**Visit note: extendable, bendable robotic arm for a university robotics laboratory**

The group studies how a slim arm can come out from a table's edge, go round obstacles and carry small things. They want an extendable, bendable robotic arm that works in one horizontal plane. Other laboratories have asked for the same, so count on five a year, each built to order. It is a middle-priced product: cost matters, but less than having it work.

**What it must do**
- Reach at least 400 mm beyond the table's edge. Drawn in, it may stick out 100 mm at most.
- Carry 0.2 kg at the tip at full reach. Users tie or tape the load on, so no tool flange is needed. The tip may hang up to 50 mm low.
- Make two bends at once, each of at least 100° to either side, with a radius down to 35 mm. The place where one bend gives way to the other must be movable along the arm.
- Run from fully in to fully out within 15 s.
- Keep its shape when motor power is cut. The operator must be able to cut it from 1 m away without losing the position readings.

**What it must fit**
- A wooden table top, 18 mm thick, that may be screwed into from above and below.
- On the table: 350 mm back from the edge and 250 mm wide.
- A 6 V, 3 A bench supply; it may draw 11 W.
- A self-adhesive base for a tracking marker, 10 mm across, on the part that stays still.
- Under 1 kg in all, as it moves between rooms.

Dry indoor use, a few hours a day, with students who will take it apart.

We are a small builder of laboratory equipment. We have mills, a lathe, a laser cutter, a press brake, printers for several plastics and an electronics bench, with outside suppliers for castings, mouldings, sheet work, gears, circuit boards and catalogue parts.

---

## What the brief comes down to

The payload gives 0.2 kg × 9.81 × 0.44 m = 0.86 N m at the table's edge. I estimate the arm's own weight at about as much again, so the root is designed for 1.8 N m. This moment acts about a horizontal axis, while all motion is in the horizontal plane. Structure can therefore carry the weight, and the motors need only overcome friction and the racks' stiffness.

## Getting 400 mm out of a 350 mm space

**1. A chain stored in a coil.** A straight one-piece slide needs 300 mm of stroke behind a drive some 60 mm long. That is 360 mm, too deep for the table. A telescope would be shorter, but neither can bend. A folding arm with two rigid halves swings a wide elbow and cannot follow a 35 mm radius. A chain of links on upright pivots can be coiled behind its drive and stiff against gravity in front of it.

The pivots are 25.5 mm apart and may swing 50° each way, which puts them on a radius of 25.5 / (2 sin 25°) = 30 mm. There are 20 links, counting the tip.

**2. Two flexible racks push and steer.** Tendons can bend a chain but cannot push it out. A toothed acetal rack in a groove on each side does both. Both racks are fast only in the tip link. Fed alike, they push the tip out and it draws the chain after it; fed unequally, they bend it.

**3. One drive unit on the table, one that travels on the chain.** A single unit gives one bend. A second, fixed halfway along, gives two but cannot move the place between them. The second unit therefore rides on the chain and climbs the same racks. It uses the same housing, motors and gears as the first.

## Keeping a chain of 17 pivots level

**4. Tongue and fork.** About 17 pivots lie beyond the edge at full reach, and the play of each adds to the droop. Two lapped lugs would be simpler, but leave each bearing only half of the joint's height. Here a tongue 13.8 mm high turns in a fork, with a flanged bushing in each face. The bushings' outer ends are 15.8 mm apart. With 0.03 mm of play, each pivot tilts by 0.03 / 15.8 rad, which adds up to about 7 mm at the tip. The bushings' F10 bore allows 0.058 mm, or 14 mm.

- The bushings' middles are 11.8 mm apart, so 1.8 N m presses each with about 150 N.
- A 4 × 22 mm shoulder screw is tight in both cheeks. Its lock nut pulls up against the shoulder, in a pocket that goes 0.4 mm past it. The fork is not pinched, and the 0.2 mm of end play comes from machined faces.
- Screw head and nut lie within the link's 30 mm height, so the chain passes through the drives.

**5. The tunnel.** Each housing guides the chain in a tunnel 26.4 × 30.4 mm and 60 mm long, with 0.4 mm of play. The mouths flare over 5 mm to lead drooping links in.

## Feeding and bending

**6. Gears.** Module 0.8 with 28 teeth gives a pitch radius of 11.2 mm. This puts the motor's inner face 16.7 mm from the centre line and leaves 3.5 mm of wall beside the tunnel. With 20 teeth only 0.3 mm would be left. An idler meshes with each rack 43 mm from the pinion, so a unit holds the racks at four places.

**7. Motors.** Each pinion sits on a 6 V micro metal gearmotor, nominally 1000:1.

| Need | Available |
|---|---|
| Feed, loaded, at full reach: up to 15 N (estimate, greased) | 2 × 100 N mm / 11.2 mm = 17.9 N continuous |
| Root pivot friction: 0.07 N m (estimate); both racks bent to 35 mm: 2 × 2700 MPa × 1.6 mm⁴ / 35 mm = 0.25 N m | 8.9 N × 17.5 mm = 0.16 N m continuous |

The 17.5 mm is the distance between the middles of the rack strips, where the push and pull act. The pitch lines, 21 mm apart, would flatter the result at 0.19 N m. The drivers limit each motor to 0.24 N m, or 21 N at the rack. The sharpest bend thus takes twice the continuous torque: the racks must be thinner or the gearmotors stronger.

**8. End stops instead of switches.** A nib on the tail link meets the fixed housing's back at full reach. Drawn in, the tip link's pads, the travelling unit and a buffer on the base plate meet in a row. At power-up the arm draws in slowly against them and zeroes its four encoders.

## Storing the tail

**9. The case.** Its round guide is 140 mm across. Fully in, about 265 mm of chain lies in it, and one turn at the links' middle radius of 57 mm holds 358 mm. The racks are 247 teeth (621 mm) long; their spare ends curl on along the wall.

## Making five a year

Moulds do not pay at this volume, and milling the links' T-grooves from solid would take many set-ups. The structural pieces are printed.

- **Links, tip link, tail link:** ABS, printed upright, so that the pull from bending runs along the layers. Thrust faces are skimmed and pivot holes reamed, as a print does not hold 0.02 mm.
- **Drive housings:** ABS, printed on the front end, so that the tunnel needs no support. Idler seats are reamed in line.
- **Motor holders:** ABS, with the band's outline in the layers.
- **Base plate:** ABS, printed solid, because eight screws bear on it.
- **Storage case:** PLA, since ABS of this size would warp. It carries only spare chain.
- **Controller box and tray:** ABS. The box is printed on its top.
- **Control board:** FR4, four layers, with a processor and four current-limited bridges.
- **Bought:** racks cut to length, gears, gearmotors, encoders, bushings, screws, connectors, stop switch.

## Leads and stopping

Each motor has one six-wire lead with a keyed plug. The fixed unit's leads drop over the table's edge. The travelling unit's hang in a free loop below the arm, as the chain has no room for them. The stop switch, on 1.5 m of lead, cuts only the motor supply; processor and encoders stay alive.

## Assembly and service

1. Press the bushings into the links, lay in the nuts and pin the chain, leaving the tail link off.
2. Thread both racks and screw them into the tip link.
3. Fit idlers, pinions, motors and holders to both housings, then the encoders.
4. Melt four threaded inserts into the fixed housing and screw it to its base plate from below, then screw plate and case to the table and the controller box under it.
5. Plug the leads into the board, then screw board and tray up into the box.
6. Grease tunnels, grooves and pivots. Run the chain through the travelling unit, then the fixed one, and pin on the tail link.
7. Lead the tail into the case, glue on the marker base and zero the arm.

A motor comes out once its encoder magnet is pulled off, the encoder unsoldered, two clamp screws undone and the holder lifted off. Four screws from below free tray and board, while the box stays on the table.

## Check against the brief

| Target | Verdict |
|---|---|
| Reach 400 mm | Met: 441 mm |
| 100 mm drawn in | Met: 79 mm |
| 0.2 kg at full reach | To be tested; the feed's margin is thin, 15 of 17.9 N, too little to bend at the same time within the continuous rating |
| Tip 50 mm low at most | To be tested; estimate 25 to 35 mm, some 7 more with the widest bushings |
| Two bends of 100° | Met in range, with the torque open (see 7): at full reach, bends to the same side may total only 120°, or a rack's end would leave the case. The 80° more that 200° takes draws out 1.40 × 17.5 / 2 = 12.2 mm of rack, so the arm is first drawn in by that much; 441 − 12 = 429 mm of it still lie beyond the edge. Single and opposed bends have the range once enough pivots are free |
| Radius 35 mm | Open: the links allow 30 mm in a short section, but the continuous torque falls short (see 7); a longer section bends in a wider arc |
| Movable change of bend | Met, between the stops |
| Out in 15 s | To be tested; 362 mm / 32 mm/s = 11 s |
| Shape kept without power | To be tested; gearbox friction holds it, there is no brake |
| Stop from 1 m | Met: 1.5 m lead, encoders stay powered |
| 350 × 250 mm | Met: 307 × 188 mm |
| 18 mm table top | Met: the longest screw goes in 16 mm |
| 6 V, 11 W | Not shown: (4 × 0.43 + 0.06) A × 6 V = 10.7 W, but a current limit 4% high exceeds 11 W; it must be set lower by the drivers' tolerance |
| Marker base | Met: on the fixed housing's roof, 1 mm over its front edge |
| Under 1 kg | Met by estimate: 0.7 to 0.8 kg |
| Hours of use a day, taken apart by students | Not shown; the life of motors and racks must be worked out, and a motor comes out only with unsoldering, so its holder must be changed to open sideways |
| Cost | Not costed; parts and printing must be priced before release |

**Weak spots still open**
- No drive can correct the droop. If it passes 50 mm, the bushings must sit further apart.
- Friction makes a loaded section bend more near its tip than at its root. How much must be measured.
- A bend needs free pivots: 100° takes at least two, so there is none with the arm fully in. The group has yet to say if that will do.
- The hanging leads can catch on obstacles. They need a guide, which isn't in the model yet.

design.py (build123d, millimetres) builds the pieces and their assembly, and ends with product, the parts list, where each made piece names the folder of its shop programs. Its other words: bodies: what moves as one, the first standing still; joins: how the copies of a body hold; joints: a tree, each at 0 in the pose drawn; stops: copies that meet at the end of a range; couples: gears, screws, belts and cables; cables: drawn only; order: each copy with the way it comes from, and how far; show: about six seconds of the product at work; stands: false if it is held, hung or bolted down; mounted: what a wall, door or bench holds; carries: the load of its use; yearly: how many are made in a year; spec: the ratings, loads, sizes and flows of such a product; drives: what moves each axis; tools: tool points with their payload. Part 1 of 2:

FILE: design.py
"""Extendable, bendable arm: a chain of 20 links with a flexible rack in each side, fed and bent by a fixed and a travelling drive unit."""

import math
from itertools import accumulate

from build123d import *


# Table, which is not drawn. The arm points along -x over its edge; the controller is screwed under it.
TABLE_T = 18
BOX_H = 33
BOARD_SCREW_HEAD = 1.8
TABLE_Z = BOARD_SCREW_HEAD + BOX_H + TABLE_T

# Link: x runs toward the tail, z = 0 is the plane of the racks.
LINKS = 19  # behind the tip link
PITCH = 25.5
LINK_H = 30
LINK_W = 10
BODY_L = 14
RIB_W = 26
RIB_T = 4.5
LEAD_IN = 0.4
RIB_CHAMFER = 0.8
PIVOT_SWING = 50  # each way: a bend radius of 30

# Pivot: each link's tongue turns in the fork of the link ahead, on a flanged bushing in each of its faces.
# The shoulder screw is tight in both cheeks, and its nut is drawn up against the shoulder, clear of its pocket's floor: the fork is not pinched, and nothing is set by feel.
# The 1.8 N m of payload and weight at full reach press each bushing with 150 N (10 MPa) and each cheek with 95 N (10 MPa).
PIN_D = 4
PIN_PLAY = 0.03  # in a bushing once that is pressed in
PIN_GRIP = 0.02  # in a cheek
PIN_HEAD_D = 7
PIN_HEAD_H = 2
PIN_THREAD_L = 5
PIVOT_SHOULDER = 22
END_PLAY = 0.2
FLANGE_D = 9
FLANGE_T = 1
BUSH_D = 6
BUSH_L = 3
PRESS_FIT = 0.06
BUSH_CLOSURE = 0.03  # what pressing takes off a bushing's bore
CHEEK_T = 3  # along the shoulder
M3_FLATS = 5.5
NUT_PLAY = 0.3
NUT_RELIEF = 0.4  # the pocket goes so far past the shoulder's end
HEAD_Z = (PIVOT_SHOULDER + PIN_THREAD_L - PIN_HEAD_H) / 2
NUT_Z = HEAD_Z - PIVOT_SHOULDER
FORK_TOP = HEAD_Z - CHEEK_T
FORK_BOTTOM = NUT_Z + CHEEK_T
TONGUE_TOP = FORK_TOP - FLANGE_T
TONGUE_BOTTOM = FORK_BOTTOM + END_PLAY + FLANGE_T

# Tail link: a nib behind the hole of its fork meets the fixed unit's back at full reach.
NIB_X = 1.2  # from the hole
NIB_H = 2.5

# Flexible rack and its gears, module 0.8, 20 degrees.
MODULE = 0.8
PRESSURE_ANGLE = 20
TOOTH_PITCH = math.pi * MODULE
BACKLASH = 0.15
RACK_SPACING = 21  # between the pitch lines
RACK_TEETH = 247  # on both sides alike
RACK_W = 8
RACK_T = 1.5
RACK_H = 3.3
RACK_PITCH_H = 2.5
RACK_ROOT_W = 3.8
RACK_TIP_W = 3
RACK_RELIEF_W = 3.7
RACK_RELIEF_H = 0.7
RACK_MID = RACK_SPACING / 2 - RACK_PITCH_H + RACK_T / 2
GROOVE_PLAY = 0.4
GROOVE_BACK = 0.05  # the part of that play which lies behind the rack, so that the mesh stays shut
GROOVE_MOUTH = 4.4
TEETH = 28
GEAR_R = MODULE * TEETH / 2
GEAR_T = 3
GEAR_Y = RACK_SPACING / 2 + GEAR_R
HUB_D = 8
HUB_H = 6
HUB_SPIGOT_D = 6
SET_SCREW = (3, 3)
SET_SCREW_Z = (GEAR_T + HUB_H) / 2
HUB_GAP = 1  # under the gearbox

# Tip link: x = 0 at its pivot.
TIP_W = 35
TIP_T = 10
TIP_BACK = 5.5
TIP_PAD = (1.2, 4, 8)  # the travelling unit's stops
TIP_RELIEF = 2.5  # clears that unit's idlers
ANCHOR_DEPTH = 8.8
ANCHOR_X = -11.3
ANCHOR_D = 2.9
ANCHOR_PILOT = 2.3

# Drive unit: x = 0 at the tunnel's front.
MOTOR_W = 12
MOTOR_T = 10
UNIT_L = 60
UNIT_W = 2 * GEAR_Y - MOTOR_T
TUNNEL_PLAY = 0.4
TUNNEL_W = RIB_W + TUNNEL_PLAY
TUNNEL_H = LINK_H + TUNNEL_PLAY
UNIT_FLOOR = 4
UNIT_H = TUNNEL_H + 2 * UNIT_FLOOR
MOUTH_FLARE = (5, 1.5, 0.6)  # its length, and how far it opens at the sides and at floor and roof
IDLER_X = 8
PINION_X = 51
EAR_L = 22
EAR_REACH = GEAR_Y + 10
EAR_H = 10
EAR_R = 6
LEDGE_L = 24
GEAR_SLOT = GEAR_T + 0.6
GEAR_ROOM = GEAR_R + MODULE + 0.4
IDLER_SHOULDER = EAR_H + 2 * FLANGE_T
FIN_FRONT = 35
FIN_H = 17  # ends under the encoder's board, which overhangs it
FIN_T = 4
HOLDER_H = 16
HOLDER_WALL = 2.4
HOLDER_BACK = 2.6  # behind the fin
HOLDER_R = 1.6
HOLDER_PLAY = 0.15
HOLDER_SLIT = 0.4  # the screws draw it shut: the play, and a squeeze of 0.25
HOLDER_Z = (UNIT_H + HOLDER_H) / 2
MOTOR_SEAT = (2, 1.5, 2)
NEST_RIB = 2
CLAMP_X = 39
CLAMP_SPACING = 8
M2_FLATS = 4
CLAMP_NUT_SINK = 1
MARKER_D = 10
MARKER_T = 2
MARKER_X = 4

# Gear motor: z = 0 at its face, the shaft points down.
MOTOR_Z = GEAR_T / 2 + HUB_H + HUB_GAP
GEARBOX_L = 12.5
PLATE_T = 0.8
CAN_L = 16
SHAFT_D = 3
SHAFT_L = 9.3
SHAFT_FLAT = 1
BORE_PLAY = 0.02
ROTOR_D = 1
REAR_SHAFT_L = 5
REDUCTION = 986
ENCODER_SIZE = (11.6, 10.6, 0.8)
ENCODER_Z = GEARBOX_L + CAN_L
ENCODER_PAD_Y = 4.4
MAGNET_D = 7.6
MAGNET_T = 2
MAGNET_Z = ENCODER_Z + 2.4

# Base plate under the fixed unit.
BASE_T = 5  # under the housing
WING_T = 8  # beside it
BASE_L = 33
BASE_W = 83
BASE_X = 27.5
SOLE_L = 54
BASE_PLAY = 0.25
BUFFER = (8, 12, 7.5)  # stops the travelling unit before the two units' gears meet
TABLE_SCREWS = (24, 75)
FOOT_SPACING = (30, 21)
INSERT_D = 4
INSERT_L = 3  # ends under the tunnel's floor
M2_CLEAR = 2.4
M3_CLEAR = 3.4
M3_SINK = 6.8
AXIS_Z = TABLE_Z + BASE_T + UNIT_H / 2

# Storage case: origin under the middle of the guide.
CASE_AT = (232, 27)
GUIDE_D = 140
CASE_WALL = 5
CASE_W = GUIDE_D + 2 * CASE_WALL
CASE_H = 30
CASE_FLOOR = 8
CORNER_FLOOR = 3
LIP_Y = -33
LIP_X = -67
LIP_R = 10  # ribs and teeth slide over it both ways
LIP_CORNER_R = 2
RAMP = (16, 4)  # lifts the sagging tail on to the floor
TAB_W = 40
TAB_L = 19
TAB_T = 4
TAB_HOLES = (20, 168)
TAB_HOLE_D = 3.8

# Controller: origin under the middle of the tray. Four screws from below free tray and board; the box stays on the table.
BOARD_X = 38
BOARD_SIZE = (45, 60, 1.6)
BOARD_Z = 6
BOARD_R = 1
BOARD_HOLES = (39, 54)
BOARD_HOLE_D = 2.4
BOX_WALL = 2
BOX_TOP = 3
BOX_L = BOARD_SIZE[0] + 1 + 2 * BOX_WALL
BOX_W = BOARD_SIZE[1] + 1 + 2 * BOX_WALL
BOX_R = 3
BOX_SCREWS = 40
TRAY_GAP = 0.3  # so that the screws clamp the board
POST_D = 5.5
PILOT = (1.8, 10)
PANEL_Z = 20
GLAND_D = 12
GLAND_Y = -4  # clear of the board's bulk capacitor
GLAND_SIZE = (8, 22)  # its thread, and what stands out
JACK_D = 8
JACK_Y = 14
STOP_AT = (200, 0)  # where the stop switch is laid down
STOP_GRIP = (20, 60)
STOP_HEAD = (24, 8)
STOP_LEAD_D = 4
NOTCH = (15.5, 13)  # width and top
WAYS = 6  # JST PH, as are the next four
PLUG_PITCH = 2
SOCKET_SIZE = (7.6, 13.9, 4.8)
SOCKET_PIN_X = 6.25
SOCKET_DEPTH = 4.8
FRONT_SOCKET_Y = 13.8
SIDE_SOCKET_X = 8.75
SOCKETS = [  # x, y and the way the plug goes in, for motors 1 to 4
    *[(-BOARD_SIZE[0] / 2, side * FRONT_SOCKET_Y, 0) for side in (1, -1)],
    *[(side * SIDE_SOCKET_X, -BOARD_SIZE[1] / 2, 90) for side in (1, -1)],
]
SERIAL_SOCKET = (0, BOARD_SIZE[1] / 2, -90)
PANEL_WAYS = 4  # JST XH, as are the next three
PANEL_PITCH = 2.5
PANEL_SOCKET_SIZE = (5.75, 12.4, 7)
PANEL_SOCKET_OFFSET = -0.525  # from the pins
PANEL_SOCKET_X = 3
LUG_SPACING = 6  # on the jack
WIRE_D = 1.2
RIBBON_PITCH = 1.3
FOLD_L = 78
FOLD_R = 4.5
FOLD_START = 10  # from the socket
TAPE_L = 12
WIDE_TAPE_L = 19
TAPE_T = 0.3

HEADINGS = [29, 29, 29, 29, 9, 0, 0, 0, -13, -13, -13, -13, -13, -2, 2, 32, 50, 84, 106, 131]
MOUTH_PIVOT = 5  # stands just before the fixed unit
MOUTH_PIVOT_X = -3.7
TIP_GAP = 3.2  # between tip block and travelling unit
RACK_TAILS = {1: [(66, 35), (47, 52), (87, 25), (44, 45)], -1: [(47, 30), (79, 43), (83, 30)]}  # radius and angle of the way that the spare ends take along the guide

UP = (Align.CENTER, Align.CENTER, Align.MIN)
DOWN = (Align.CENTER, Align.CENTER, Align.MAX)
ABOVE, BELOW = (0, 0, 1), (0, 0, -1)
SIDES = (1, -1)  # right and left, looking toward the tip


def way(angle):
    return Vector(math.cos(math.radians(angle)), math.sin(math.radians(angle)), 0)


def grid(spacing, x=0, z=0):
    return [(x + i * spacing[0] / 2, j * spacing[1] / 2, z) for i in SIDES for j in SIDES]


def bends_of(headings):
    """The angle at each pivot, by its number; pivot k joins links k - 1 and k."""
    return [0, *(b - a for a, b in zip(headings, headings[1:])), 0]


BENDS = bends_of(HEADINGS)
FIRST_PIVOT = Vector(MOUTH_PIVOT_X, 0, AXIS_Z) - sum((way(h) * PITCH for h in HEADINGS[1:MOUTH_PIVOT]), Vector())
PIVOTS = dict(enumerate(accumulate((way(h) * PITCH for h in HEADINGS[1:]), initial=FIRST_PIVOT), 1))
CHAIN = range(1, LINKS + 1)
LINK_PLACES = [Location(PIVOTS[k], (0, 0, HEADINGS[k])) * Pos(PITCH / 2, 0, 0) for k in CHAIN]
STRAIGHT = [k for k in CHAIN if k < LINKS and not BENDS[k] and not BENDS[k + 1]]
TIP = Location(FIRST_PIVOT, (0, 0, HEADINGS[0]))
FIXED = Pos(0, 0, AXIS_Z)
TRAVELLING = TIP * Pos(TIP_GAP - TIP_BACK, 0, 0)
CORNERS = [(unit, side) for unit in (FIXED, TRAVELLING) for side in SIDES]  # motors 1 to 4
CONTROLLER = Pos(BOARD_X, 0, TABLE_Z - TABLE_T - BOX_H)
SET_SCREW_PLACE = Location((-SHAFT_FLAT - SET_SCREW[1], 0, SET_SCREW_Z), (0, -90, 0))  # in the pinion's hub


# ---------------------------------------------------------------- made pieces


def groove_sketch(grow=0):
    """The two T-grooves, across the link."""
    with BuildSketch(Plane.YZ) as grooves:
        with Locations((RACK_MID + GROOVE_PLAY / 2 - GROOVE_BACK, 0)):
            Rectangle(RACK_T + GROOVE_PLAY + 2 * grow, RACK_W + GROOVE_PLAY + 2 * grow)
            Rectangle(RIB_W / 2 - RACK_MID + 1, GROOVE_MOUTH + 2 * grow, align=(Align.MIN, Align.CENTER))
        mirror(about=Plane.YZ)
    return grooves.sketch


def groove_flares(x, inward):
    """Lead-ins of both grooves, in the face at x."""
    mouths = [Pos(x, 0, 0) * groove_sketch(LEAD_IN), Pos(x + inward * 2 * LEAD_IN, 0, 0) * groove_sketch()]
    return [Solid.make_loft([mouth.faces().sort_by(Axis.Y)[i].outer_wire() for mouth in mouths], ruled=True) for i in (0, -1)]


def lug_sketch(x, root, z):
    """A round end about the pivot at x, and its neck back to root."""
    with BuildSketch(Plane.XY.offset(z)) as lug:
        with Locations((x, 0)):
            Circle(LINK_W / 2)
        with Locations(((x + root) / 2, 0)):
            Rectangle(abs(x - root), LINK_W)
    return lug.sketch


def fork(x, root):
    """The screw's head stands on the upper cheek. The lower one holds the nut, and makes the chain's underside one unbroken skid."""
    upper, lower = lug_sketch(x, root, HEAD_Z), lug_sketch(x, root, -LINK_H / 2)
    with BuildPart() as cheeks:
        extrude(upper, amount=-CHEEK_T)
        extrude(lower, amount=FORK_BOTTOM + LINK_H / 2)
        with Locations((x, 0, HEAD_Z)):
            Hole((PIN_D - PIN_GRIP) / 2, LINK_H)
        chamfer([e for e in cheeks.edges().filter_by(GeomType.CIRCLE) if e.is_closed and round(e.arc_center.Z, 3) in (HEAD_Z, FORK_BOTTOM)], 0.3)
        with BuildSketch(Plane.XY.offset(NUT_Z + NUT_RELIEF)):
            with Locations((x, 0)):
                RegularPolygon((M3_FLATS + NUT_PLAY) / 2, 6, major_radius=False)
        extrude(amount=-LINK_H, mode=Mode.SUBTRACT)
    return cheeks.part


def make_link():
    grooves, cheeks, tongue = groove_sketch(), fork(PITCH / 2, 0), lug_sketch(-PITCH / 2, 0, TONGUE_BOTTOM)
    flares = [flare for end in SIDES for flare in groove_flares(end * RIB_T / 2, -end)]
    with BuildPart() as link:
        with BuildSketch() as cross:
            Rectangle(RIB_T, RIB_W)
            chamfer(cross.vertices(), RIB_CHAMFER)
            Rectangle(BODY_L, LINK_W)
        extrude(amount=LINK_H / 2, both=True)
        extrude(grooves, amount=RIB_T, both=True, mode=Mode.SUBTRACT)
        add(flares, mode=Mode.SUBTRACT)
        add(cheeks)
        extrude(tongue, amount=TONGUE_TOP - TONGUE_BOTTOM)
        with Locations((-PITCH / 2, 0, TONGUE_TOP)):
            Hole(BUSH_D / 2)
        chamfer([e for e in link.edges().filter_by(GeomType.CIRCLE) if e.is_closed and e.arc_center.X < 0], LEAD_IN)
        # The edges that run on the tunnels' floor and roof
        skids = link.faces().sort_by(Axis.Z)
        chamfer([*skids[0].edges(), *skids[-1].edges()], LEAD_IN)
    return link.part


def make_tail_link():
    """The last link, pinned on once the chain is through both units. Its nib is taller than the tunnel, so that the arm cannot be driven out."""
    plain, cheek = make_link(), lug_sketch(PITCH / 2, 0, FORK_TOP)
    with BuildPart() as tail:
        add(plain)
        extrude(cheek, amount=LINK_H / 2 - FORK_TOP)
        with BuildSketch(Plane.XY.offset(LINK_H / 2)):
            with Locations((PITCH / 2, 0)):
                Circle(LINK_W / 2)
            with Locations((PITCH / 2 + NIB_X, 0)):
                Rectangle(LINK_W, LINK_W, align=(Align.MAX, Align.CENTER), mode=Mode.SUBTRACT)
        extrude(amount=NIB_H)
        with Locations((PITCH / 2, 0, LINK_H / 2 + NIB_H)):
            Hole((PIN_D - PIN_GRIP) / 2, LINK_H / 2)
    return tail.part


def make_tip_link():
    grooves, flares, cheeks = groove_sketch(), groove_flares(-TIP_BACK, -1), fork(0, -TIP_BACK)
    with BuildPart() as tip:
        with Locations((-TIP_BACK - TIP_T / 2, 0, 0)):
            Box(TIP_T, TIP_W, LINK_H)
        extrude(grooves, amount=TIP_BACK + ANCHOR_DEPTH, dir=(-1, 0, 0), mode=Mode.SUBTRACT)
        add(flares, mode=Mode.SUBTRACT)
        add(cheeks)
        # The housing's face stops on two pads, and the idlers' teeth run in two reliefs
        with Locations(*[(-TIP_BACK, side * (TIP_W - TIP_PAD[1]) / 2, -LINK_H / 2) for side in SIDES]):
            Box(*TIP_PAD, align=(Align.MIN, Align.CENTER, Align.MIN))
        with Locations(*[(-TIP_BACK, side * TIP_W / 2, 0) for side in SIDES]):
            Box(2 * TIP_RELIEF, TIP_W - RACK_SPACING, GROOVE_MOUTH, mode=Mode.SUBTRACT)
        with Locations(*[Location((ANCHOR_X, side * TIP_W / 2, 0), (-side * 90, 0, 0)) for side in SIDES]):
            Hole(ANCHOR_PILOT / 2, TIP_W / 2)
    return tip.part


def make_housing():
    with BuildPart() as housing:
        # Tunnel, with a long flare at each mouth that lifts the loaded links in at 7 degrees
        Box(UNIT_L, UNIT_W, UNIT_H, align=(Align.MIN, Align.CENTER, Align.CENTER))
        run, aside, rise = MOUTH_FLARE
        for x, mouth in ((0, 1), (run, 0), (UNIT_L - run, 0), (UNIT_L, 1)):
            with BuildSketch(Plane.YZ.offset(x)):
                Rectangle(TUNNEL_W + 2 * aside * mouth, TUNNEL_H + 2 * rise * mouth)
        loft(ruled=True, mode=Mode.SUBTRACT)
        # Idler ears
        with BuildSketch() as ears:
            with Locations((0, UNIT_W / 2)):
                Rectangle(EAR_L, EAR_REACH - UNIT_W / 2, align=Align.MIN)
            fillet(ears.vertices().group_by(Axis.Y)[-1].sort_by(Axis.X)[0], EAR_R)
            with Locations((IDLER_X, GEAR_Y)):
                Circle(BUSH_D / 2, mode=Mode.SUBTRACT)
            mirror(about=Plane.XZ)
        extrude(amount=EAR_H / 2, both=True)
        chamfer(housing.edges().filter_by(GeomType.CIRCLE).filter_by(lambda e: e.is_closed), LEAD_IN)
        # Ledges under the pinions
        with BuildSketch(Plane.XY.offset(-EAR_H / 2)) as ledges:
            with Locations((UNIT_L - LEDGE_L, UNIT_W / 2)):
                Rectangle(LEDGE_L, EAR_REACH - UNIT_W / 2, align=Align.MIN)
            fillet(ledges.vertices().group_by(Axis.Y)[-1].sort_by(Axis.X)[-1], EAR_R)
            mirror(about=Plane.XZ)
        extrude(amount=(EAR_H - GEAR_SLOT) / 2)
        # Slots for the four gears
        with BuildSketch():
            with Locations((IDLER_X, GEAR_Y)):
                Circle(GEAR_ROOM)
                Rectangle(IDLER_X, 2 * GEAR_ROOM, align=(Align.MAX, Align.CENTER))
            with Locations((PINION_X, GEAR_Y)):
                Rectangle(2 * GEAR_ROOM, 2 * GEAR_ROOM)
            mirror(about=Plane.XZ)
        extrude(amount=GEAR_SLOT / 2, both=True, mode=Mode.SUBTRACT)
        # Fins that the motors are clamped to
        fin_l = PINION_X + MOTOR_W / 2 - FIN_FRONT
        with Locations(*[(FIN_FRONT + fin_l / 2, side * (UNIT_W - FIN_T) / 2, UNIT_H / 2) for side in SIDES]):
            Box(fin_l, FIN_T, FIN_H, align=UP)
        chamfer(housing.faces().group_by(Axis.Z)[-1].edges(), LEAD_IN)
        # The gearbox's nest: two ribs guide it in from the side, and its face stands on two lugs
        with BuildSketch(Plane.XY.offset(UNIT_H / 2)) as ribs:
            with Locations((PINION_X, UNIT_W / 2)), GridLocations(MOTOR_W + 2 * HOLDER_PLAY + NEST_RIB, 0, 2, 1):
                Rectangle(NEST_RIB, NEST_RIB, align=(Align.CENTER, Align.MIN))
            chamfer(ribs.vertices().group_by(Axis.Y)[-1], LEAD_IN)
            mirror(about=Plane.XZ)
        extrude(amount=MOTOR_Z - MOTOR_SEAT[2] - UNIT_H / 2)
        with Locations(*grid((MOTOR_W + 2 * HOLDER_PLAY - MOTOR_SEAT[0], UNIT_W + MOTOR_SEAT[1]), PINION_X, MOTOR_Z)):
            Box(*MOTOR_SEAT, align=DOWN)
        with BuildSketch(Plane.XZ):
            with Locations((CLAMP_X, HOLDER_Z)), GridLocations(0, CLAMP_SPACING, 1, 2):
                Circle(M2_CLEAR / 2)
        extrude(amount=UNIT_W, both=True, mode=Mode.SUBTRACT)
        # Seats of the inserts
        with Locations(*grid(FOOT_SPACING, BASE_X, -UNIT_H / 2)):
            Cylinder(INSERT_D / 2, UNIT_FLOOR, align=UP, mode=Mode.SUBTRACT)
    return housing.part


def make_motor_holder():
    """A split band round motor and fin; the origin is on the motor's axis. Turned over, it serves the other side."""
    half_w, front = MOTOR_W / 2 + HOLDER_PLAY, FIN_FRONT - PINION_X
    fin_inner, tab_inner = -MOTOR_T / 2 - FIN_T, HOLDER_SLIT - MOTOR_T / 2
    rear, inner, outer = half_w + HOLDER_WALL, fin_inner - HOLDER_BACK, MOTOR_T / 2 + HOLDER_PLAY + HOLDER_WALL
    with BuildPart() as holder:
        with BuildSketch() as band:
            Polygon((front, inner), (rear, inner), (rear, outer), (-rear, outer), (-rear, tab_inner + HOLDER_WALL), (front, tab_inner + HOLDER_WALL), align=None)
            fillet([v for v in band.vertices() if v.X > 0 or v.Y > 0], HOLDER_R)
            with Locations((half_w, fin_inner)):
                Rectangle(2 * half_w, FIN_T + MOTOR_T + HOLDER_PLAY, align=(Align.MAX, Align.MIN), mode=Mode.SUBTRACT)
                Rectangle(half_w - front, FIN_T + HOLDER_SLIT, align=(Align.MAX, Align.MIN), mode=Mode.SUBTRACT)
        extrude(amount=HOLDER_H / 2, both=True)
        inside = [e for e in holder.edges().filter_by(Axis.Z, reverse=True).filter_by(GeomType.LINE) if front < e.center().X < rear - 1 and inner + 1 < e.center().Y < outer - 1]
        chamfer([e for e in inside if e.center().X > -half_w - 1 or e.center().Y < tab_inner + 1], LEAD_IN)
        # Between its ends the pocket follows the round can, and so keeps the gearbox down
        with BuildSketch():
            Rectangle(2 * half_w, MOTOR_T / 2 + HOLDER_PLAY, align=(Align.CENTER, Align.MIN))
            Circle(half_w + HOLDER_PLAY, mode=Mode.SUBTRACT)
        extrude(amount=HOLDER_Z - MOTOR_Z - GEARBOX_L - HOLDER_PLAY, both=True)
        with BuildSketch(Plane.XZ):
            with Locations((CLAMP_X - PINION_X, 0)), GridLocations(0, CLAMP_SPACING, 1, 2):
                Circle(M2_CLEAR / 2)
        extrude(amount=-inner, both=True, mode=Mode.SUBTRACT)
        # Pockets that keep the nuts from turning
        with BuildSketch(Plane.XZ.offset(-inner)):
            with Locations((CLAMP_X - PINION_X, 0)), GridLocations(0, CLAMP_SPACING, 1, 2):
                RegularPolygon((M2_FLATS + NUT_PLAY) / 2, 6, major_radius=False)
        extrude(amount=-CLAMP_NUT_SINK, mode=Mode.SUBTRACT)
    return holder.part


def make_base_plate():
    """A sole under the housing, between two thick wings; its front is at the table's edge."""
    channel = UNIT_W + 2 * BASE_PLAY
    with BuildPart() as plate:
        with Locations(*[(0, side * (BASE_W + channel) / 4, 0) for side in SIDES]):
            Box(BASE_L, (BASE_W - channel) / 2, WING_T, align=UP)
        chamfer(plate.edges().group_by(Axis.Z)[-1].filter_by(Axis.X), 2 * LEAD_IN)
        with Locations((-BASE_X, 0, 0)):
            Box(SOLE_L, channel, BASE_T, align=(Align.MIN, Align.CENTER, Align.MIN))
            Box(BUFFER[0], BUFFER[1], BASE_T, align=(Align.MAX, Align.CENTER, Align.MIN))
        with Locations((-BASE_X - BUFFER[0], 0, 0)):
            Box(BUFFER[0] - BASE_PLAY, *BUFFER[1:], align=(Align.MIN, Align.CENTER, Align.MIN))
        with Locations(*grid(TABLE_SCREWS, z=WING_T)):
            Hole(M3_CLEAR / 2)
        with Locations(*[Location(at, (180, 0, 0)) for at in grid(FOOT_SPACING)]):
            CounterSinkHole(M3_CLEAR / 2, M3_SINK / 2, counter_sink_angle=90)
    return plate.part


def make_case():
    half, bore = CASE_W / 2, GUIDE_D / 2
    with BuildPart() as case:
        Box(CASE_W, CASE_W, CORNER_FLOOR, align=UP)
        with BuildSketch():
            Circle(half - LEAD_IN)
            with Locations((-half, -half)):
                Rectangle(half, half + LIP_Y + LIP_R, align=Align.MIN)
        extrude(amount=CASE_FLOOR)
        with BuildSketch() as walls:
            Rectangle(CASE_W, CASE_W)
            Rectangle(GUIDE_D, GUIDE_D, mode=Mode.SUBTRACT)
            Circle(half - LEAD_IN)
            Circle(bore, mode=Mode.SUBTRACT)
            # The entry runs in along the near wall
            with Locations((-half, -bore)):
                Rectangle(half, bore + LIP_Y + LIP_R, align=Align.MIN, mode=Mode.SUBTRACT)
            # Its lip is round
            with BuildSketch(mode=Mode.PRIVATE) as lip:
                with Locations((LIP_X, LIP_Y + LIP_R)):
                    Circle(LIP_R)
                Rectangle(CASE_W, CASE_W, mode=Mode.INTERSECT)
                Circle(bore, mode=Mode.SUBTRACT)
                fillet(lip.vertices().sort_by(Axis.Y)[:2], LIP_CORNER_R)
            add(lip.sketch)
        extrude(amount=CASE_H)
        with BuildSketch(Plane.XZ.offset(bore)):
            Polygon((-half, CASE_FLOOR), (-half, CASE_FLOOR - RAMP[1]), (RAMP[0] - half, CASE_FLOOR), align=None)
        extrude(amount=bore + LIP_Y - LEAD_IN, dir=(0, 1, 0), mode=Mode.SUBTRACT)
        Box(TAB_W, CASE_W + 2 * TAB_L, TAB_T, align=UP)
        with Locations(*grid(TAB_HOLES, z=TAB_T)):
            Hole(TAB_HOLE_D / 2)
    return case.part


def make_box():
    """Open below, with notches that let the board down with its plugs in."""
    rim, ceiling, board_top = BOX_WALL + TRAY_GAP, BOX_H - BOX_TOP, BOARD_Z + BOARD_SIZE[2]
    web = (BOX_L - BOARD_HOLES[0]) / 2 - BOX_WALL  # ties each post to its corner
    corner = [spacing + web for spacing in BOARD_HOLES]
    with BuildPart() as box:
        with BuildSketch(Plane.XY.offset(rim)):
            RectangleRounded(BOX_L, BOX_W, BOX_R)
        extrude(amount=BOX_H - rim)
        with BuildSketch():
            RectangleRounded(BOX_L - 2 * BOX_WALL, BOX_W - 2 * BOX_WALL, BOX_R - BOX_WALL)
        extrude(amount=ceiling, mode=Mode.SUBTRACT)
        with Locations(*grid(BOARD_HOLES, z=board_top)):
            Cylinder(POST_D / 2, ceiling - board_top, align=UP)
        with Locations(*grid(corner, z=board_top)):
            Box(web, web, ceiling - board_top, align=UP)
        with Locations(*grid(BOARD_HOLES, z=board_top)):
            Cylinder(PILOT[0] / 2, PILOT[1], align=UP, mode=Mode.SUBTRACT)
        # Neighbouring plugs share a notch, as a tongue between them would snap off
        for x, y, angle, spacing in ((-BOARD_SIZE[0] / 2, 0, 0, 2 * FRONT_SOCKET_Y), (0, -BOARD_SIZE[1] / 2, 90, 2 * SIDE_SOCKET_X), (*SERIAL_SOCKET, 0)):
            with Locations(Location((x, y, 0), (0, 0, angle))):
                Box(2 * BOX_WALL, NOTCH[0] + spacing, NOTCH[1], align=(Align.MAX, Align.CENTER, Align.MIN), mode=Mode.SUBTRACT)
        for y, d in ((GLAND_Y, GLAND_D), (JACK_Y, JACK_D)):
            with Locations(Location((BOX_L / 2, y, PANEL_Z), (0, 90, 0))):
                Hole(d / 2 + 0.2, BOX_WALL)
        with Locations((0, 0, BOX_H)), GridLocations(0, BOX_SCREWS, 1, 2):
            Hole(M3_CLEAR / 2, BOX_TOP)
    return box.part


def make_tray():
    """Shuts the box, and holds the board up against its posts."""
    with BuildPart() as tray:
        with BuildSketch():
            RectangleRounded(BOX_L, BOX_W, BOX_R)
        extrude(amount=BOX_WALL)
        chamfer(tray.edges().group_by(Axis.Z)[0], LEAD_IN)
        with Locations(*grid(BOARD_HOLES, z=BOARD_Z)):
            Cylinder(POST_D / 2, BOARD_Z - BOX_WALL, align=DOWN)
            Hole(BOARD_HOLE_D / 2 + 0.1)
    return tray.part


def socket_place(x, y, angle):
    return Location((x, y, BOARD_Z + BOARD_SIZE[2]), (0, 0, angle))


def make_board():
    with BuildPart() as board:
        with BuildSketch():
            RectangleRounded(*BOARD_SIZE[:2], BOARD_R)
            with Locations(*grid(BOARD_HOLES)):
                Circle(BOARD_HOLE_D / 2, mode=Mode.SUBTRACT)
            with Locations(*[Location((x, y, 0), (0, 0, angle)) * Pos(SOCKET_PIN_X, 0, 0) for x, y, angle in SOCKETS]), GridLocations(0, PLUG_PITCH, 1, WAYS):
                Circle(0.375, mode=Mode.SUBTRACT)
            with Locations((PANEL_SOCKET_X, 0)), GridLocations(0, PANEL_PITCH, 1, PANEL_WAYS):
                Circle(0.475, mode=Mode.SUBTRACT)
        extrude(amount=BOARD_SIZE[2])
    return board.part


# ---------------------------------------------------------------- racks and gears
# Each rack is one unbroken moulding of 247 teeth (621 mm), screwed fast in the tip link and sliding in all the others.
# It is drawn in lengths of whole teeth that meet near the pivots, one to a link, so that it bends with the chain


def arc_end(length, turn):
    """Where an arc that sets out along x ends."""
    chord = length * math.sin(math.radians(turn / 2)) / math.radians(turn / 2) if turn else length
    return Location(way(turn / 2) * chord, (0, 0, turn))


def pivot_arc(side, k):
    """Length and turn of the rack from rib to rib, past pivot k."""
    half = math.radians(BENDS[k] / 2)
    return (2 * (PITCH / 2 / math.tan(half) - side * RACK_MID) * half if half else PITCH), BENDS[k]


def rib_station(side, k):
    """How far along the rack link k's rib lies."""
    return TIP_BACK + ANCHOR_DEPTH - PITCH / 2 + sum(pivot_arc(side, n)[0] for n in range(1, k + 1))


def teeth_before(side, k):
    """How many teeth of the rack lie ahead of link k's length."""
    if k > LINKS:
        return RACK_TEETH
    if k == 1:
        return int((TIP_BACK + ANCHOR_DEPTH) / TOOTH_PITCH)
    if k - 1 in STRAIGHT:
        return teeth_before(side, k - 1) + round(PITCH / TOOTH_PITCH)
    return round((rib_station(side, k) - pivot_arc(side, k)[0] / 2) / TOOTH_PITCH)


def first_part(arcs, length):
    """So much of the arcs."""
    starts = accumulate((arc[0] for arc in arcs), initial=0)
    return [(part, turn * part / whole) for start, (whole, turn) in zip(starts, arcs) for part in [min(whole, length - start)] if part > 0]


def rack_arcs(side, k):
    """Length and turn of the arcs of link k's length: one ahead of the rib, the rest behind it."""
    ahead = [pivot_arc(side, k)]
    behind = [(r * math.radians(turn), turn) for r, turn in RACK_TAILS[side]] if k == LINKS else [pivot_arc(side, k + 1)]
    rib = rib_station(side, k)
    return first_part(ahead, rib - teeth_before(side, k) * TOOTH_PITCH) + first_part(behind, teeth_before(side, k + 1) * TOOTH_PITCH - rib)


def rack_start(side, k):
    """Where link k's length begins."""
    return LINK_PLACES[k - 1] * Pos(0, side * RACK_MID, 0) * arc_end(*rack_arcs(side, k)[0]).inverse()


def rack_teeth(arcs):
    """The place of each tooth along the arcs."""
    count = round(sum(length for length, _ in arcs) / TOOTH_PITCH)
    return [math.prod((arc_end(*arc) for arc in first_part(arcs, (i + 0.5) * TOOTH_PITCH)), start=Location()) for i in range(count)]


def make_rack(side, arcs):
    """The strip's middle sets out from the origin along x; the teeth point to that side."""
    slope = 2 * math.tan(math.radians(PRESSURE_ANGLE))
    with BuildPart() as tooth:
        for height, width in ((RACK_T - 0.1, RACK_ROOT_W), (RACK_H, RACK_TIP_W)):
            with BuildSketch(Plane.XZ.offset(-side * (height - RACK_T / 2))):
                Rectangle(TOOTH_PITCH / 2 + slope * (RACK_PITCH_H - height), width)
        loft()
    path, start = [], Location()
    for length, turn in arcs:
        a, middle, b = ((start * arc_end(f * length, f * turn)).position for f in (0, 0.5, 1))
        path.append(Edge.make_three_point_arc(a, middle, b) if turn else Edge.make_line(a, b))
        start = start * arc_end(length, turn)
    teeth = rack_teeth(arcs)
    with BuildPart() as rack:
        with BuildSketch(Plane.YZ) as strip:
            Rectangle(RACK_T, RACK_W)
            fillet(strip.vertices().group_by(Axis.X)[-(side > 0)], RACK_T / 3)
            with Locations((side * (RACK_RELIEF_H - RACK_T) / 2, 0)):
                Trapezoid(RACK_RELIEF_W, RACK_RELIEF_H, 60, rotation=-side * 90, mode=Mode.SUBTRACT)
        sweep(path=Wire(path))
        with Locations(*teeth):
            add(tooth.part)
    return rack.part


def make_rack_end():
    """The end in the tip link, drilled for the screw that pins it there."""
    strip = make_rack(1, [(teeth_before(1, 1) * TOOTH_PITCH, 0)])
    with BuildPart() as end:
        add(strip)
        with Locations(Location((TIP_BACK + ANCHOR_DEPTH + ANCHOR_X, 0, 0), (90, 0, 0))):
            Hole(ANCHOR_D / 2 + 0.05)
    return end.part


def gear_sketch():
    base_r, tip_r, root_r = GEAR_R * math.cos(math.radians(PRESSURE_ANGLE)), GEAR_R + MODULE, GEAR_R - 1.25 * MODULE

    def involute(r):
        angle = math.acos(min(base_r / r, 1))
        return math.tan(angle) - angle

    def flank(r):
        return way(math.degrees((TOOTH_PITCH / 2 - BACKLASH) / 2 / GEAR_R + involute(GEAR_R) - involute(r))) * r

    with BuildSketch() as tooth:
        with BuildLine():
            Polyline((root_r - 1, 0), flank(root_r), flank(base_r))
            ThreePointArc(flank(base_r), flank(GEAR_R), flank(tip_r))
            Line(flank(tip_r), (flank(tip_r).X, 0))
            mirror(about=Plane.XZ)
        make_face()
    with BuildSketch() as gear:
        Circle(root_r)
        with PolarLocations(0, TEETH):
            add(tooth.sketch)
    return gear.sketch


def make_pinion():
    """Moulded on its brass hub."""
    teeth = gear_sketch()
    with BuildPart() as pinion:
        extrude(teeth, amount=GEAR_T / 2, both=True)
        Hole(HUB_SPIGOT_D / 2)
    return pinion.part


def make_pinion_hub():
    """Its set screw bears on the shaft's flat."""
    with BuildPart() as hub:
        Cylinder(HUB_SPIGOT_D / 2, GEAR_T)
        with Locations((0, 0, GEAR_T / 2)):
            Cylinder(HUB_D / 2, HUB_H, align=UP)
        Hole((SHAFT_D + BORE_PLAY) / 2)
        chamfer(hub.faces().sort_by(Axis.Z)[-1].edges(), 0.3)
        with Locations(SET_SCREW_PLACE):
            Hole(SET_SCREW[0] / 2, HUB_D / 2)
    return hub.part


def make_idler():
    teeth = gear_sketch()
    with BuildPart() as idler:
        extrude(teeth, amount=GEAR_T / 2, both=True)
        Hole((PIN_D + PIN_PLAY) / 2)
        chamfer(idler.edges().filter_by(GeomType.CIRCLE).filter_by(lambda e: e.is_closed), LEAD_IN)
    return idler.part


def meshed(unit, side, x):
    """A gear's place, turned so that it lies in the rack's teeth."""
    axis = unit * Pos(x, side * GEAR_Y, 0)
    teeth = [(axis.inverse() * rack_start(side, k) * tooth).position for k in CHAIN for tooth in rack_teeth(rack_arcs(side, k))]
    gap = min(teeth, key=lambda at: at.length).X + TOOTH_PITCH / 2
    return axis * Rot(0, 0, side * (math.degrees(gap / GEAR_R) - 90))


# ---------------------------------------------------------------- other bought parts


def make_bushing():
    """As sold, before it is pressed in; the flange stands on z = 0."""
    with BuildPart() as bushing:
        Cylinder(FLANGE_D / 2, FLANGE_T, align=UP)
        Cylinder((BUSH_D + PRESS_FIT) / 2, BUSH_L, align=DOWN)
        chamfer(bushing.edges().sort_by(Axis.Z)[0], 0.3)
        Hole((PIN_D + PIN_PLAY + BUSH_CLOSURE) / 2)
    return bushing.part


def make_screw(d, length, head_d, head_h, head="socket", shoulder=0):
    """The origin is the face that bears, or the top of a countersunk head; heads are "socket", "pan" or "countersunk"."""
    top = 0 if head == "countersunk" else head_h
    with BuildPart() as screw:
        Cylinder(d / 2, length, align=DOWN)
        chamfer(screw.edges().sort_by(Axis.Z)[0], 0.12 * d)
        if shoulder:
            Cylinder(PIN_D / 2, shoulder, align=DOWN)
        if head == "countersunk":
            Cone(d / 2, head_d / 2, head_h, align=DOWN)
        else:
            Cylinder(head_d / 2, head_h, align=UP)
            fillet(screw.edges().sort_by(Axis.Z)[-1], head_h * (0.55 if head == "pan" else 0.15))
        with BuildSketch(Plane.XY.offset(top)):
            if head == "pan":
                Rectangle(head_d / 2, d / 4)
                Rectangle(d / 4, head_d / 2)
            else:
                RegularPolygon(d / 2 if shoulder else d / 3, 6, major_radius=False)
        extrude(amount=-0.6 * head_h, mode=Mode.SUBTRACT)
    return screw.part


def make_shoulder_screw(shoulder):
    return make_screw(3, shoulder + PIN_THREAD_L, PIN_HEAD_D, PIN_HEAD_H, shoulder=shoulder)


def make_set_screw(d, length):
    with BuildPart() as screw:
        Cylinder(d / 2, length, align=DOWN)
        chamfer(screw.edges().sort_by(Axis.Z)[0], 0.12 * d)
        with BuildSketch():
            RegularPolygon(d / 4, 6, major_radius=False)
        extrude(amount=-0.4 * length, mode=Mode.SUBTRACT)
    return screw.part


def make_nut(d, flats, height):
    with BuildPart() as nut:
        Cylinder(flats / math.sqrt(3), height, align=UP)
        chamfer(nut.edges().filter_by(GeomType.CIRCLE), height / 7)
        with BuildSketch():
            RegularPolygon(flats / 2, 6, major_radius=False)
            Circle(d / 2, mode=Mode.SUBTRACT)
        extrude(amount=height, mode=Mode.INTERSECT)
    return nut.part


def make_lock_nut(d, flats, height, overall):
    hexagon = make_nut(d, flats, height)
    with BuildPart() as nut:
        add(hexagon)
        with Locations((0, 0, height)):
            Cone(0.475 * flats, 0.4 * flats, overall - height, align=UP)
        Hole(d / 2)
    return nut.part


def make_insert():
    with BuildPart() as insert:
        Cylinder(INSERT_D / 2, INSERT_L, align=DOWN)
        Hole(1.5)
    return insert.part


def make_gearbox():
    """Three brass plates on two posts, with the open spur train between them."""
    middle = (GEARBOX_L - PLATE_T) / 2
    with BuildPart() as gearbox:
        for z in (0, middle, 2 * middle):
            with BuildSketch(Plane.XY.offset(z)):
                RectangleRounded(MOTOR_W, MOTOR_T, 0.6)
            extrude(amount=PLATE_T)
        with Locations((4.7, 3.7), (-4.7, -3.7)):
            Cylinder(1.1, GEARBOX_L, align=UP)
        for side in SIDES:
            with Locations((side * 3.3, -side * 2.3)):
                Cylinder(1, GEARBOX_L, align=UP)
            with Locations(*[(side * 3.3, -side * 2.3, z + side * 0.5) for z in (3.4, 8.2, 10.2)]):
                Cylinder(2.3, 0.7, align=UP)
        Cylinder(2, 0.7, align=DOWN)
        with Locations((0, 0, GEARBOX_L)):
            Hole(SHAFT_D / 2 + 0.02, GEARBOX_L + 1)
        with Locations((4.5, 0, PLATE_T), (-4.5, 0, PLATE_T)):
            Hole(0.8, PLATE_T)
    return gearbox.part


def make_motor_can():
    with BuildPart() as can:
        with BuildSketch(Plane.XY.offset(GEARBOX_L)):
            Circle(MOTOR_W / 2)
            Rectangle(MOTOR_W, MOTOR_T, mode=Mode.INTERSECT)
        extrude(amount=CAN_L)
        with Locations((0, 0, GEARBOX_L + 1.5)):
            Cylinder(4, CAN_L - 4, align=UP, mode=Mode.SUBTRACT)
        with Locations((0, 0, ENCODER_Z)):
            Cylinder(2.4, 1.2, align=UP)
            with GridLocations(9, 0, 2, 1):
                Box(0.3, 1.5, 1.8, align=UP)
        Hole(ROTOR_D / 2 + 0.02)
    return can.part


def make_rotor():
    with BuildPart() as rotor:
        with Locations((0, 0, GEARBOX_L - 3)):
            Cylinder(ROTOR_D / 2, 3 + CAN_L + REAR_SHAFT_L, align=UP)
            Cylinder(1, 2.8, align=UP)
        with Locations((0, 0, GEARBOX_L + 1.7)):
            Cylinder(3.8, 8.5, align=UP)
            Cylinder(1.5, CAN_L - 4.4, align=UP)
    return rotor.part


def make_output_shaft():
    with BuildPart() as shaft:
        with Locations((0, 0, -SHAFT_L)):
            Cylinder(SHAFT_D / 2, SHAFT_L + GEARBOX_L - 3.2, align=UP)
        chamfer(shaft.edges().sort_by(Axis.Z)[0], 0.3)
        with Locations((-SHAFT_FLAT, 0, -HUB_GAP)):
            Box(SHAFT_D, SHAFT_D, SHAFT_L, align=(Align.MAX, Align.CENTER, Align.MAX), mode=Mode.SUBTRACT)
        with Locations((0, 0, PLATE_T + 0.1)):
            Cylinder(2.9, 1.5, align=UP)
    return shaft.part


def make_encoder():
    """Soldered to the motor's tabs: two Hall sensors, and six pads along its outer edge."""
    with BuildPart() as encoder:
        with BuildSketch():
            RectangleRounded(*ENCODER_SIZE[:2], 1)
            Circle(2.5, mode=Mode.SUBTRACT)
            with GridLocations(9, 0, 2, 1):
                Rectangle(0.3, 1.5, mode=Mode.SUBTRACT)
            with Locations((0, ENCODER_PAD_Y)), GridLocations(PLUG_PITCH, 0, WAYS, 1):
                Circle(0.35, mode=Mode.SUBTRACT)
        extrude(amount=ENCODER_SIZE[2])
        with Locations((0, 0, ENCODER_SIZE[2])), PolarLocations(3.5, 2, 225, 180):
            Box(1.5, 2.9, 1.1, align=UP)
    return encoder.part


def make_magnet():
    with BuildPart() as magnet:
        Cylinder(MAGNET_D / 2, MAGNET_T, align=UP)
        Hole(ROTOR_D / 2 - 0.01)
    return magnet.part


def make_marker():
    with BuildPart() as marker:
        Cylinder(MARKER_D / 2, MARKER_T, align=UP)
        fillet(marker.edges().sort_by(Axis.Z)[-1], MARKER_T / 2)
    return marker.part


def make_tape(length):
    with BuildPart() as tape:
        with BuildSketch(Plane.YZ):
            width, thickness = WAYS * RIBBON_PITCH + 0.2, WIRE_D + 0.3
            SlotOverall(width + 2 * TAPE_T, thickness + 2 * TAPE_T)
            SlotOverall(width, thickness, mode=Mode.SUBTRACT)
        extrude(amount=length / 2, both=True)
    return tape.part


def make_socket():
    """JST S6B-PH-K; the origin is under its mouth, and the plug goes in along x."""
    with BuildPart() as socket:
        Box(*SOCKET_SIZE, align=(Align.MIN, Align.CENTER, Align.MIN))
        with Locations((0, 0, SOCKET_SIZE[2] / 2)):
            Box(SOCKET_DEPTH, 12.6, 3.6, align=(Align.MIN, Align.CENTER, Align.CENTER), mode=Mode.SUBTRACT)
            Box(SOCKET_DEPTH, 9, SOCKET_SIZE[2], align=(Align.MIN, Align.CENTER, Align.MIN), mode=Mode.SUBTRACT)
        with Locations((SOCKET_PIN_X, 0, 0)), GridLocations(0, PLUG_PITCH, 1, WAYS):
            Box(0.5, 0.5, 3.4, align=DOWN)
    return socket.part


def make_plug():
    """JST PHR-6, keyed by the rib on its back."""
    with BuildPart() as plug:
        with Locations((0, 0, SOCKET_SIZE[2] / 2)):
            Box(SOCKET_DEPTH, 12.6 + PRESS_FIT, 3.6, align=(Align.MIN, Align.CENTER, Align.CENTER))
            Box(SOCKET_DEPTH, 8.8, 2.3, align=(Align.MIN, Align.CENTER, Align.MIN))
            Box(2, 13.8, 4.5, align=(Align.MAX, Align.CENTER, Align.CENTER))
            with Locations((-2, 0, 0)), GridLocations(0, PLUG_PITCH, 1, WAYS):
                Box(4, 1.5, 1.5, mode=Mode.SUBTRACT)
    return plug.part


def make_panel_socket():
    """JST B4B-XH-A; the origin is between its pins, on the board."""
    with BuildPart() as socket:
        with Locations((PANEL_SOCKET_OFFSET, 0, 0)):
            Box(*PANEL_SOCKET_SIZE, align=UP)
        with Locations((PANEL_SOCKET_OFFSET, 0, 2)):
            Box(4.1, 10.7, 5, align=UP, mode=Mode.SUBTRACT)
            with GridLocations(0, 7.5, 1, 2):
                Box(PANEL_SOCKET_SIZE[0], 1.5, 5, align=(Align.MIN, Align.CENTER, Align.MIN), mode=Mode.SUBTRACT)
        with GridLocations(0, PANEL_PITCH, 1, PANEL_WAYS):
            Box(0.64, 0.64, 3.4, align=DOWN)
    return socket.part


def make_panel_plug():
    """JST XHP-4, keyed by two ribs."""
    with BuildPart() as plug:
        with Locations((PANEL_SOCKET_OFFSET, 0, 2)):
            Box(4.1, 10.7 + PRESS_FIT, 7.8, align=UP)
            with GridLocations(0, 7.5, 1, 2):
                Box(2.8, 1.2, 7.8, align=(Align.MIN, Align.CENTER, Align.MIN))
        with Locations((PANEL_SOCKET_OFFSET, 0, 9)):
            Box(4.1, 12.3, 0.8, align=UP)
        with Locations((0, 0, 9.8)), GridLocations(0, PANEL_PITCH, 1, PANEL_WAYS):
            Box(2, 2, 2, align=DOWN, mode=Mode.SUBTRACT)
    return plug.part


def make_stop_switch():
    """A grip with a mushroom head; its lead enters at z = 0."""
    (d, length), (head_d, head_h) = STOP_GRIP, STOP_HEAD
    with BuildPart() as switch:
        Cone(STOP_LEAD_D, d / 2, length / 4, align=UP)
        with Locations((0, 0, length / 4)):
            Cylinder(d / 2, 0.75 * length, align=UP)
        Cylinder(d / 4, length + head_h, align=UP)
        with Locations((0, 0, length + head_h / 2)):
            Cylinder(head_d / 2, head_h, align=UP)
        fillet(switch.edges().sort_by(Axis.Z)[-1], 0.6 * head_h)
        Cylinder(STOP_LEAD_D / 2, STOP_LEAD_D, align=UP, mode=Mode.SUBTRACT)
    return switch.part


def make_gland():
    """The panel's face is at z = 0."""
    with BuildPart() as gland:
        with Locations((0, 0, -GLAND_SIZE[0])):
            Cylinder(GLAND_D / 2, sum(GLAND_SIZE), align=UP)
        with BuildSketch():
            RegularPolygon(7.5, 6, major_radius=False)
        extrude(amount=3.5)
        with Locations((0, 0, 5.5)):
            Cylinder(8.4, 10.5, align=UP)
        with Locations((0, 0, 16)):
            Cone(8.4, GLAND_D / 2, GLAND_SIZE[1] - 16, align=UP)
        Hole(STOP_LEAD_D / 2)
    return gland.part


def make_jack():
    with BuildPart() as jack:
        Cylinder(5, 2, align=UP)
        Cylinder(JACK_D / 2, 8, align=DOWN)
        Cylinder(3.25, 9, align=DOWN)
        with Locations((0, 0, -9)), GridLocations(0, LUG_SPACING, 1, 2):
            Box(2, 0.5, 4, align=DOWN)
        with Locations((0, 0, 2)):
            Hole(2.8, 9)
        Cylinder(1, 7, align=DOWN)
    return jack.part


# ---------------------------------------------------------------- places

FLIP = Rot(180, 0, 0)
PIVOT_BUSHINGS = [Pos(0, 0, TONGUE_TOP), Pos(0, 0, TONGUE_BOTTOM) * FLIP]
MOTORS = [unit * Location((PINION_X, side * GEAR_Y, MOTOR_Z), (0, 0, 90 - side * 90)) for unit, side in CORNERS]
PINIONS = [meshed(unit, side, PINION_X) for unit, side in CORNERS]
IDLERS = [meshed(unit, side, IDLER_X) for unit, side in CORNERS]
AXLES = [unit * Pos(IDLER_X, side * GEAR_Y, 0) for unit, side in CORNERS]
CLAMPS = [unit * Location((CLAMP_X, side * (UNIT_W / 2 + HOLDER_SLIT + HOLDER_WALL), HOLDER_Z + end * CLAMP_SPACING / 2), (-side * 90, 0, 0)) for unit, side in CORNERS for end in SIDES]
CLAMP_GRIP = HOLDER_WALL + HOLDER_SLIT + FIN_T + HOLDER_BACK - CLAMP_NUT_SINK
CASE = Pos(*CASE_AT, TABLE_Z)
SOCKET_PLACES = [CONTROLLER * socket_place(*socket) for socket in SOCKETS]
PANEL_SOCKET = CONTROLLER * socket_place(PANEL_SOCKET_X, 0, 0)
GLAND = CONTROLLER * Location((BOX_L / 2, GLAND_Y, PANEL_Z), (0, 90, 0))
JACK = CONTROLLER * Location((BOX_L / 2, JACK_Y, PANEL_Z), (0, 90, 0))
STOP = Location((*STOP_AT, STOP_HEAD[0] / 2), (0, 90, 0))


def turned(side):
    """Turns a right-hand piece over for the left."""
    return Rot(90 - side * 90, 0, 0)


def station(x, y, z, along, across):
    """A place on a flat lead, z above the table: it runs along its x, and its wires lie side by side along its y."""
    normal = Vector(along).cross(Vector(across))
    return Plane((x, y, TABLE_Z + z), along, normal).location


def fold(i):
    """The slack of lead i, in three layers before its socket. It hangs loose under the table, and is drawn folded"""
    x, y, z = SOCKET_PLACES[i - 1].position + Vector(0, -FOLD_START, SOCKET_SIZE[2] / 2 - TABLE_Z)
    turns = [(0, 4, (0, 1, 0)), (FOLD_R, 3, BELOW), (0, 2, (0, -1, 0)), (-FOLD_L, 2, (0, -1, 0)), (-FOLD_L - FOLD_R, 1, BELOW), (-FOLD_L, 0, (0, 1, 0))]
    return [station(x, y + dy, z + layer * FOLD_R, along, (1, 0, 0)) for dy, layer, along in turns]

# The way of each motor's lead, from the encoder to the plug, and how many of these places the travelling unit carries.
# That unit's two leads are long enough for the full reach
LEADS = [
    ([
        station(43, 37, 61, (-1, 0, -0.05), (0, -1, 0)), station(22, 37.5, 59, (-1, 0, -0.1), (0, -1, 0)), station(3, 38, 56, (-1, 0, -0.3), (0, -1, 0)),
        station(-7, 41, 34, (0, 0.1, -1), (0, -1, 0)), station(-4, 44, -16, (0.1, 0, -1), (0, -1, 0)), station(2, 30, -36, (0.3, -1, -0.5), (-0.8, -0.5, 0.5)),
    ], 0),
    ([
        station(46, -40, 60, (-0.6, -1, -0.2), (1, -0.6, 0)), station(29, -49, 55, (-1, 0, -0.3), (0, -1, 0)), station(5, -45, 46, (-1, 0.2, -0.4), (0, -1, 0)),
        station(-7, -40, 24, (0, 0.1, -1), (0, -1, 0)), station(-4, -34, -16, (0.1, 0.2, -1), (0, -1, 0)),
    ], 0),
    ([
        station(-73, 32, 58, (-0.1, 1, -0.5), (-1, -0.1, 0)), station(-79, 46, 30, (-0.1, 0, -1), (-1, 0, 0)), station(-85, 5, -18, (0, -1, -0.3), (-1, 0, 0)),
        station(-85, -62, -38, (0.4, -1, 0), (0, 0, -1)), station(-46, -101, -38, (1, -0.55, 0), (0, 0, -1)), station(-3, -111, -30, (1, 0, 0.2), (0, -0.6, -1)),
        station(45, -88, -23, (0.2, 1, 0), (1, -0.2, 0)), *fold(3),
    ], 2),
    ([
        station(-41, -50, 57, (0.1, -1, -0.5), (1, 0.1, 0)), station(-46, -56, 25, (-0.4, 0.2, -1), (1, 0.1, 0)), station(-80, -50, -22, (-0.5, -0.2, -1), (1, -0.5, 0)),
        station(-77, -73, -47, (0.8, -1, 0), (0, 0, 1)), station(-43, -97, -47, (1, -0.4, 0), (0, 0, 1)), station(-3, -103, -30, (1, -0.1, 0.4), (0, -0.6, 1)),
        station(29, -95, -23, (0.1, 1, 0), (1, -0.1, 0)), *fold(4),
    ], 2),
]

if __name__ == "__main__":
    link, housing, holder, bushing, insert = make_link(), make_housing(), make_motor_holder(), make_bushing(), make_insert()
    straight_rack, rack_end, pinion, idler = make_rack(1, [(round(PITCH / TOOTH_PITCH) * TOOTH_PITCH, 0)]), make_rack_end(), make_pinion(), make_idler()
    hub, set_screw = make_pinion_hub(), make_set_screw(*SET_SCREW)
    gearbox, can, rotor, shaft, encoder, magnet = make_gearbox(), make_motor_can(), make_rotor(), make_output_shaft(), make_encoder(), make_magnet()
    pivot_screw, axle = make_shoulder_screw(PIVOT_SHOULDER), make_shoulder_screw(IDLER_SHOULDER)
    nut, clamp_nut, clamp_screw = make_lock_nut(3, M3_FLATS, 2.4, 4), make_lock_nut(2, M2_FLATS, 1.6, 2.2), make_screw(2, 12, 4, 1.6, "pan")
    anchor_screw, table_screw, foot_screw = make_screw(ANCHOR_D, 16, 5.5, 2.4, "pan"), make_screw(2.9, 19, 5.5, 2.4, "pan"), make_screw(3, 8, 6.72, 1.86, "countersunk")
    case_screw, board_screw = make_screw(3.5, 19, 6.6, 2.9, "pan"), make_screw(2.2, 16, 4.2, BOARD_SCREW_HEAD, "pan")
    socket, plug, tape = make_socket(), make_plug(), make_tape(TAPE_L)

    def bent_rack(side, k):
        return rack_start(side, k) * make_rack(side, rack_arcs(side, k))

    assembly = Compound(children=[
        CASE * make_case(),  # Storage case-1
        *[CASE * Pos(at) * case_screw for at in grid(TAB_HOLES, z=TAB_T)[1:3]],  # Case screw
        Pos(BASE_X, 0, TABLE_Z) * make_base_plate(),  # Base plate-1
        *[Pos(at) * table_screw for at in grid(TABLE_SCREWS, BASE_X, TABLE_Z + WING_T)],  # Table screw
        *[Pos(at) * FLIP * foot_screw for at in grid(FOOT_SPACING, BASE_X, TABLE_Z)],  # Foot screw
        *[Pos(at) * FLIP * insert for at in grid(FOOT_SPACING, BASE_X, TABLE_Z + BASE_T)],  # Insert
        FIXED * Pos(MARKER_X, 0, UNIT_H / 2) * make_marker(),  # Marker-1
        TIP * make_tip_link(),  # Tip link-1
        *[TIP * turned(side) * Location((ANCHOR_X, TIP_W / 2, 0), (-90, 0, 0)) * anchor_screw for side in SIDES],  # Anchor screw
        *[place * link for place in LINK_PLACES[:-1]],  # Link
        LINK_PLACES[-1] * make_tail_link(),  # Tail link-1
        *[Pos(PIVOTS[k]) * place * bushing for k in CHAIN for place in PIVOT_BUSHINGS],  # Bushing
        *[Pos(PIVOTS[k]) * Pos(0, 0, HEAD_Z) * pivot_screw for k in CHAIN],  # Pivot screw
        *[Location(PIVOTS[k], (0, 0, HEADINGS[k - 1])) * Pos(0, 0, NUT_Z) * FLIP * nut for k in CHAIN],  # Nut
        *[TIP * turned(side) * Pos(-TIP_BACK - ANCHOR_DEPTH, RACK_MID, 0) * rack_end for side in SIDES],  # Rack end
        *[rack_start(side, k) * turned(side) * straight_rack for k in STRAIGHT for side in SIDES],  # Rack straight
        bent_rack(1, 3),  # Right rack at link 3-1
        bent_rack(1, 4),  # Right rack at link 4-1
        bent_rack(1, 5),  # Right rack at link 5-1
        bent_rack(1, 7),  # Right rack at link 7-1
        bent_rack(1, 8),  # Right rack at link 8-1
        bent_rack(1, 12),  # Right rack at link 12-1
        bent_rack(1, 13),  # Right rack at link 13-1
        bent_rack(1, 14),  # Right rack at link 14-1
        bent_rack(1, 15),  # Right rack at link 15-1
        bent_rack(1, 16),  # Right rack at link 16-1
        bent_rack(1, 17),  # Right rack at link 17-1
        bent_rack(1, 18),  # Right rack at link 18-1
        bent_rack(1, 19),  # Right rack at link 19-1
        bent_rack(-1, 3),  # Left rack at link 3-1
        bent_rack(-1, 4),  # Left rack at link 4-1
        bent_rack(-1, 5),  # Left rack at link 5-1
        bent_rack(-1, 7),  # Left rack at link 7-1
        bent_rack(-1, 8),  # Left rack at link 8-1
        bent_rack(-1, 12),  # Left rack at link 12-1
        bent_rack(-1, 13),  # Left rack at link 13-1
        bent_rack(-1, 14),  # Left rack at link 14-1
        bent_rack(-1, 15),  # Left rack at link 15-1
        bent_rack(-1, 16),  # Left rack at link 16-1
        bent_rack(-1, 17),  # Left rack at link 17-1
        bent_rack(-1, 18),  # Left rack at link 18-1
        bent_rack(-1, 19),  # Left rack at link 19-1
        *[unit * housing for unit in (FIXED, TRAVELLING)],  # Drive housing
        *[unit * Pos(PINION_X, side * GEAR_Y, HOLDER_Z) * turned(side) * holder for unit, side in CORNERS],  # Motor holder
        *[place * clamp_screw for place in CLAMPS],  # Clamp screw
        *[place * Pos(0, 0, -CLAMP_GRIP) * FLIP * clamp_nut for place in CLAMPS],  # Clamp nut
        *[place * gearbox for place in MOTORS],  # Gearbox
        *[place * can for place in MOTORS],  # Motor
        *[place * rotor for place in MOTORS],  # Rotor
        *[place * Pos(0, 0, MOTOR_Z) * shaft for place in PINIONS],  # Output shaft
        *[place * Pos(0, 0, ENCODER_Z) * encoder for place in MOTORS],  # Encoder
        *[place * Pos(0, 0, MAGNET_Z) * magnet for place in MOTORS],  # Encoder magnet
        *[place * pinion for place in PINIONS],  # Pinion
        *[place * hub for place in PINIONS],  # Pinion hub
        *[place * SET_SCREW_PLACE * set_screw for place in PINIONS],  # Set screw
        *[place * idler for place in IDLERS],  # Idler
        *[place * turned(end) * Pos(0, 0, EAR_H / 2) * bushing for place in AXLES for end in SIDES],  # Bushing
        *[place * Pos(0, 0, IDLER_SHOULDER / 2) * axle for place in AXLES],  # Idler axle
        *[place * Pos(0, 0, -IDLER_SHOULDER / 2) * FLIP * nut for place in AXLES],  # Nut
        LEADS[0][0][1] * make_tape(WIDE_TAPE_L),  # Wide tape-1
        *[place * tape for place in (LEADS[1][0][1], LEADS[2][0][0], LEADS[3][0][0])],  # Tape
        CONTROLLER * make_box(),  # Controller box-1
        *[CONTROLLER * Pos(0, side * BOX_SCREWS / 2, BOX_H - BOX_TOP) * FLIP * table_screw for side in SIDES],  # Table screw
        CONTROLLER * make_tray(),  # Controller tray-1
        CONTROLLER * Pos(0, 0, BOARD_Z) * make_board(),  # Control board-1
        *[CONTROLLER * Pos(at) * FLIP * board_screw for at in grid(BOARD_HOLES)],  # Board screw
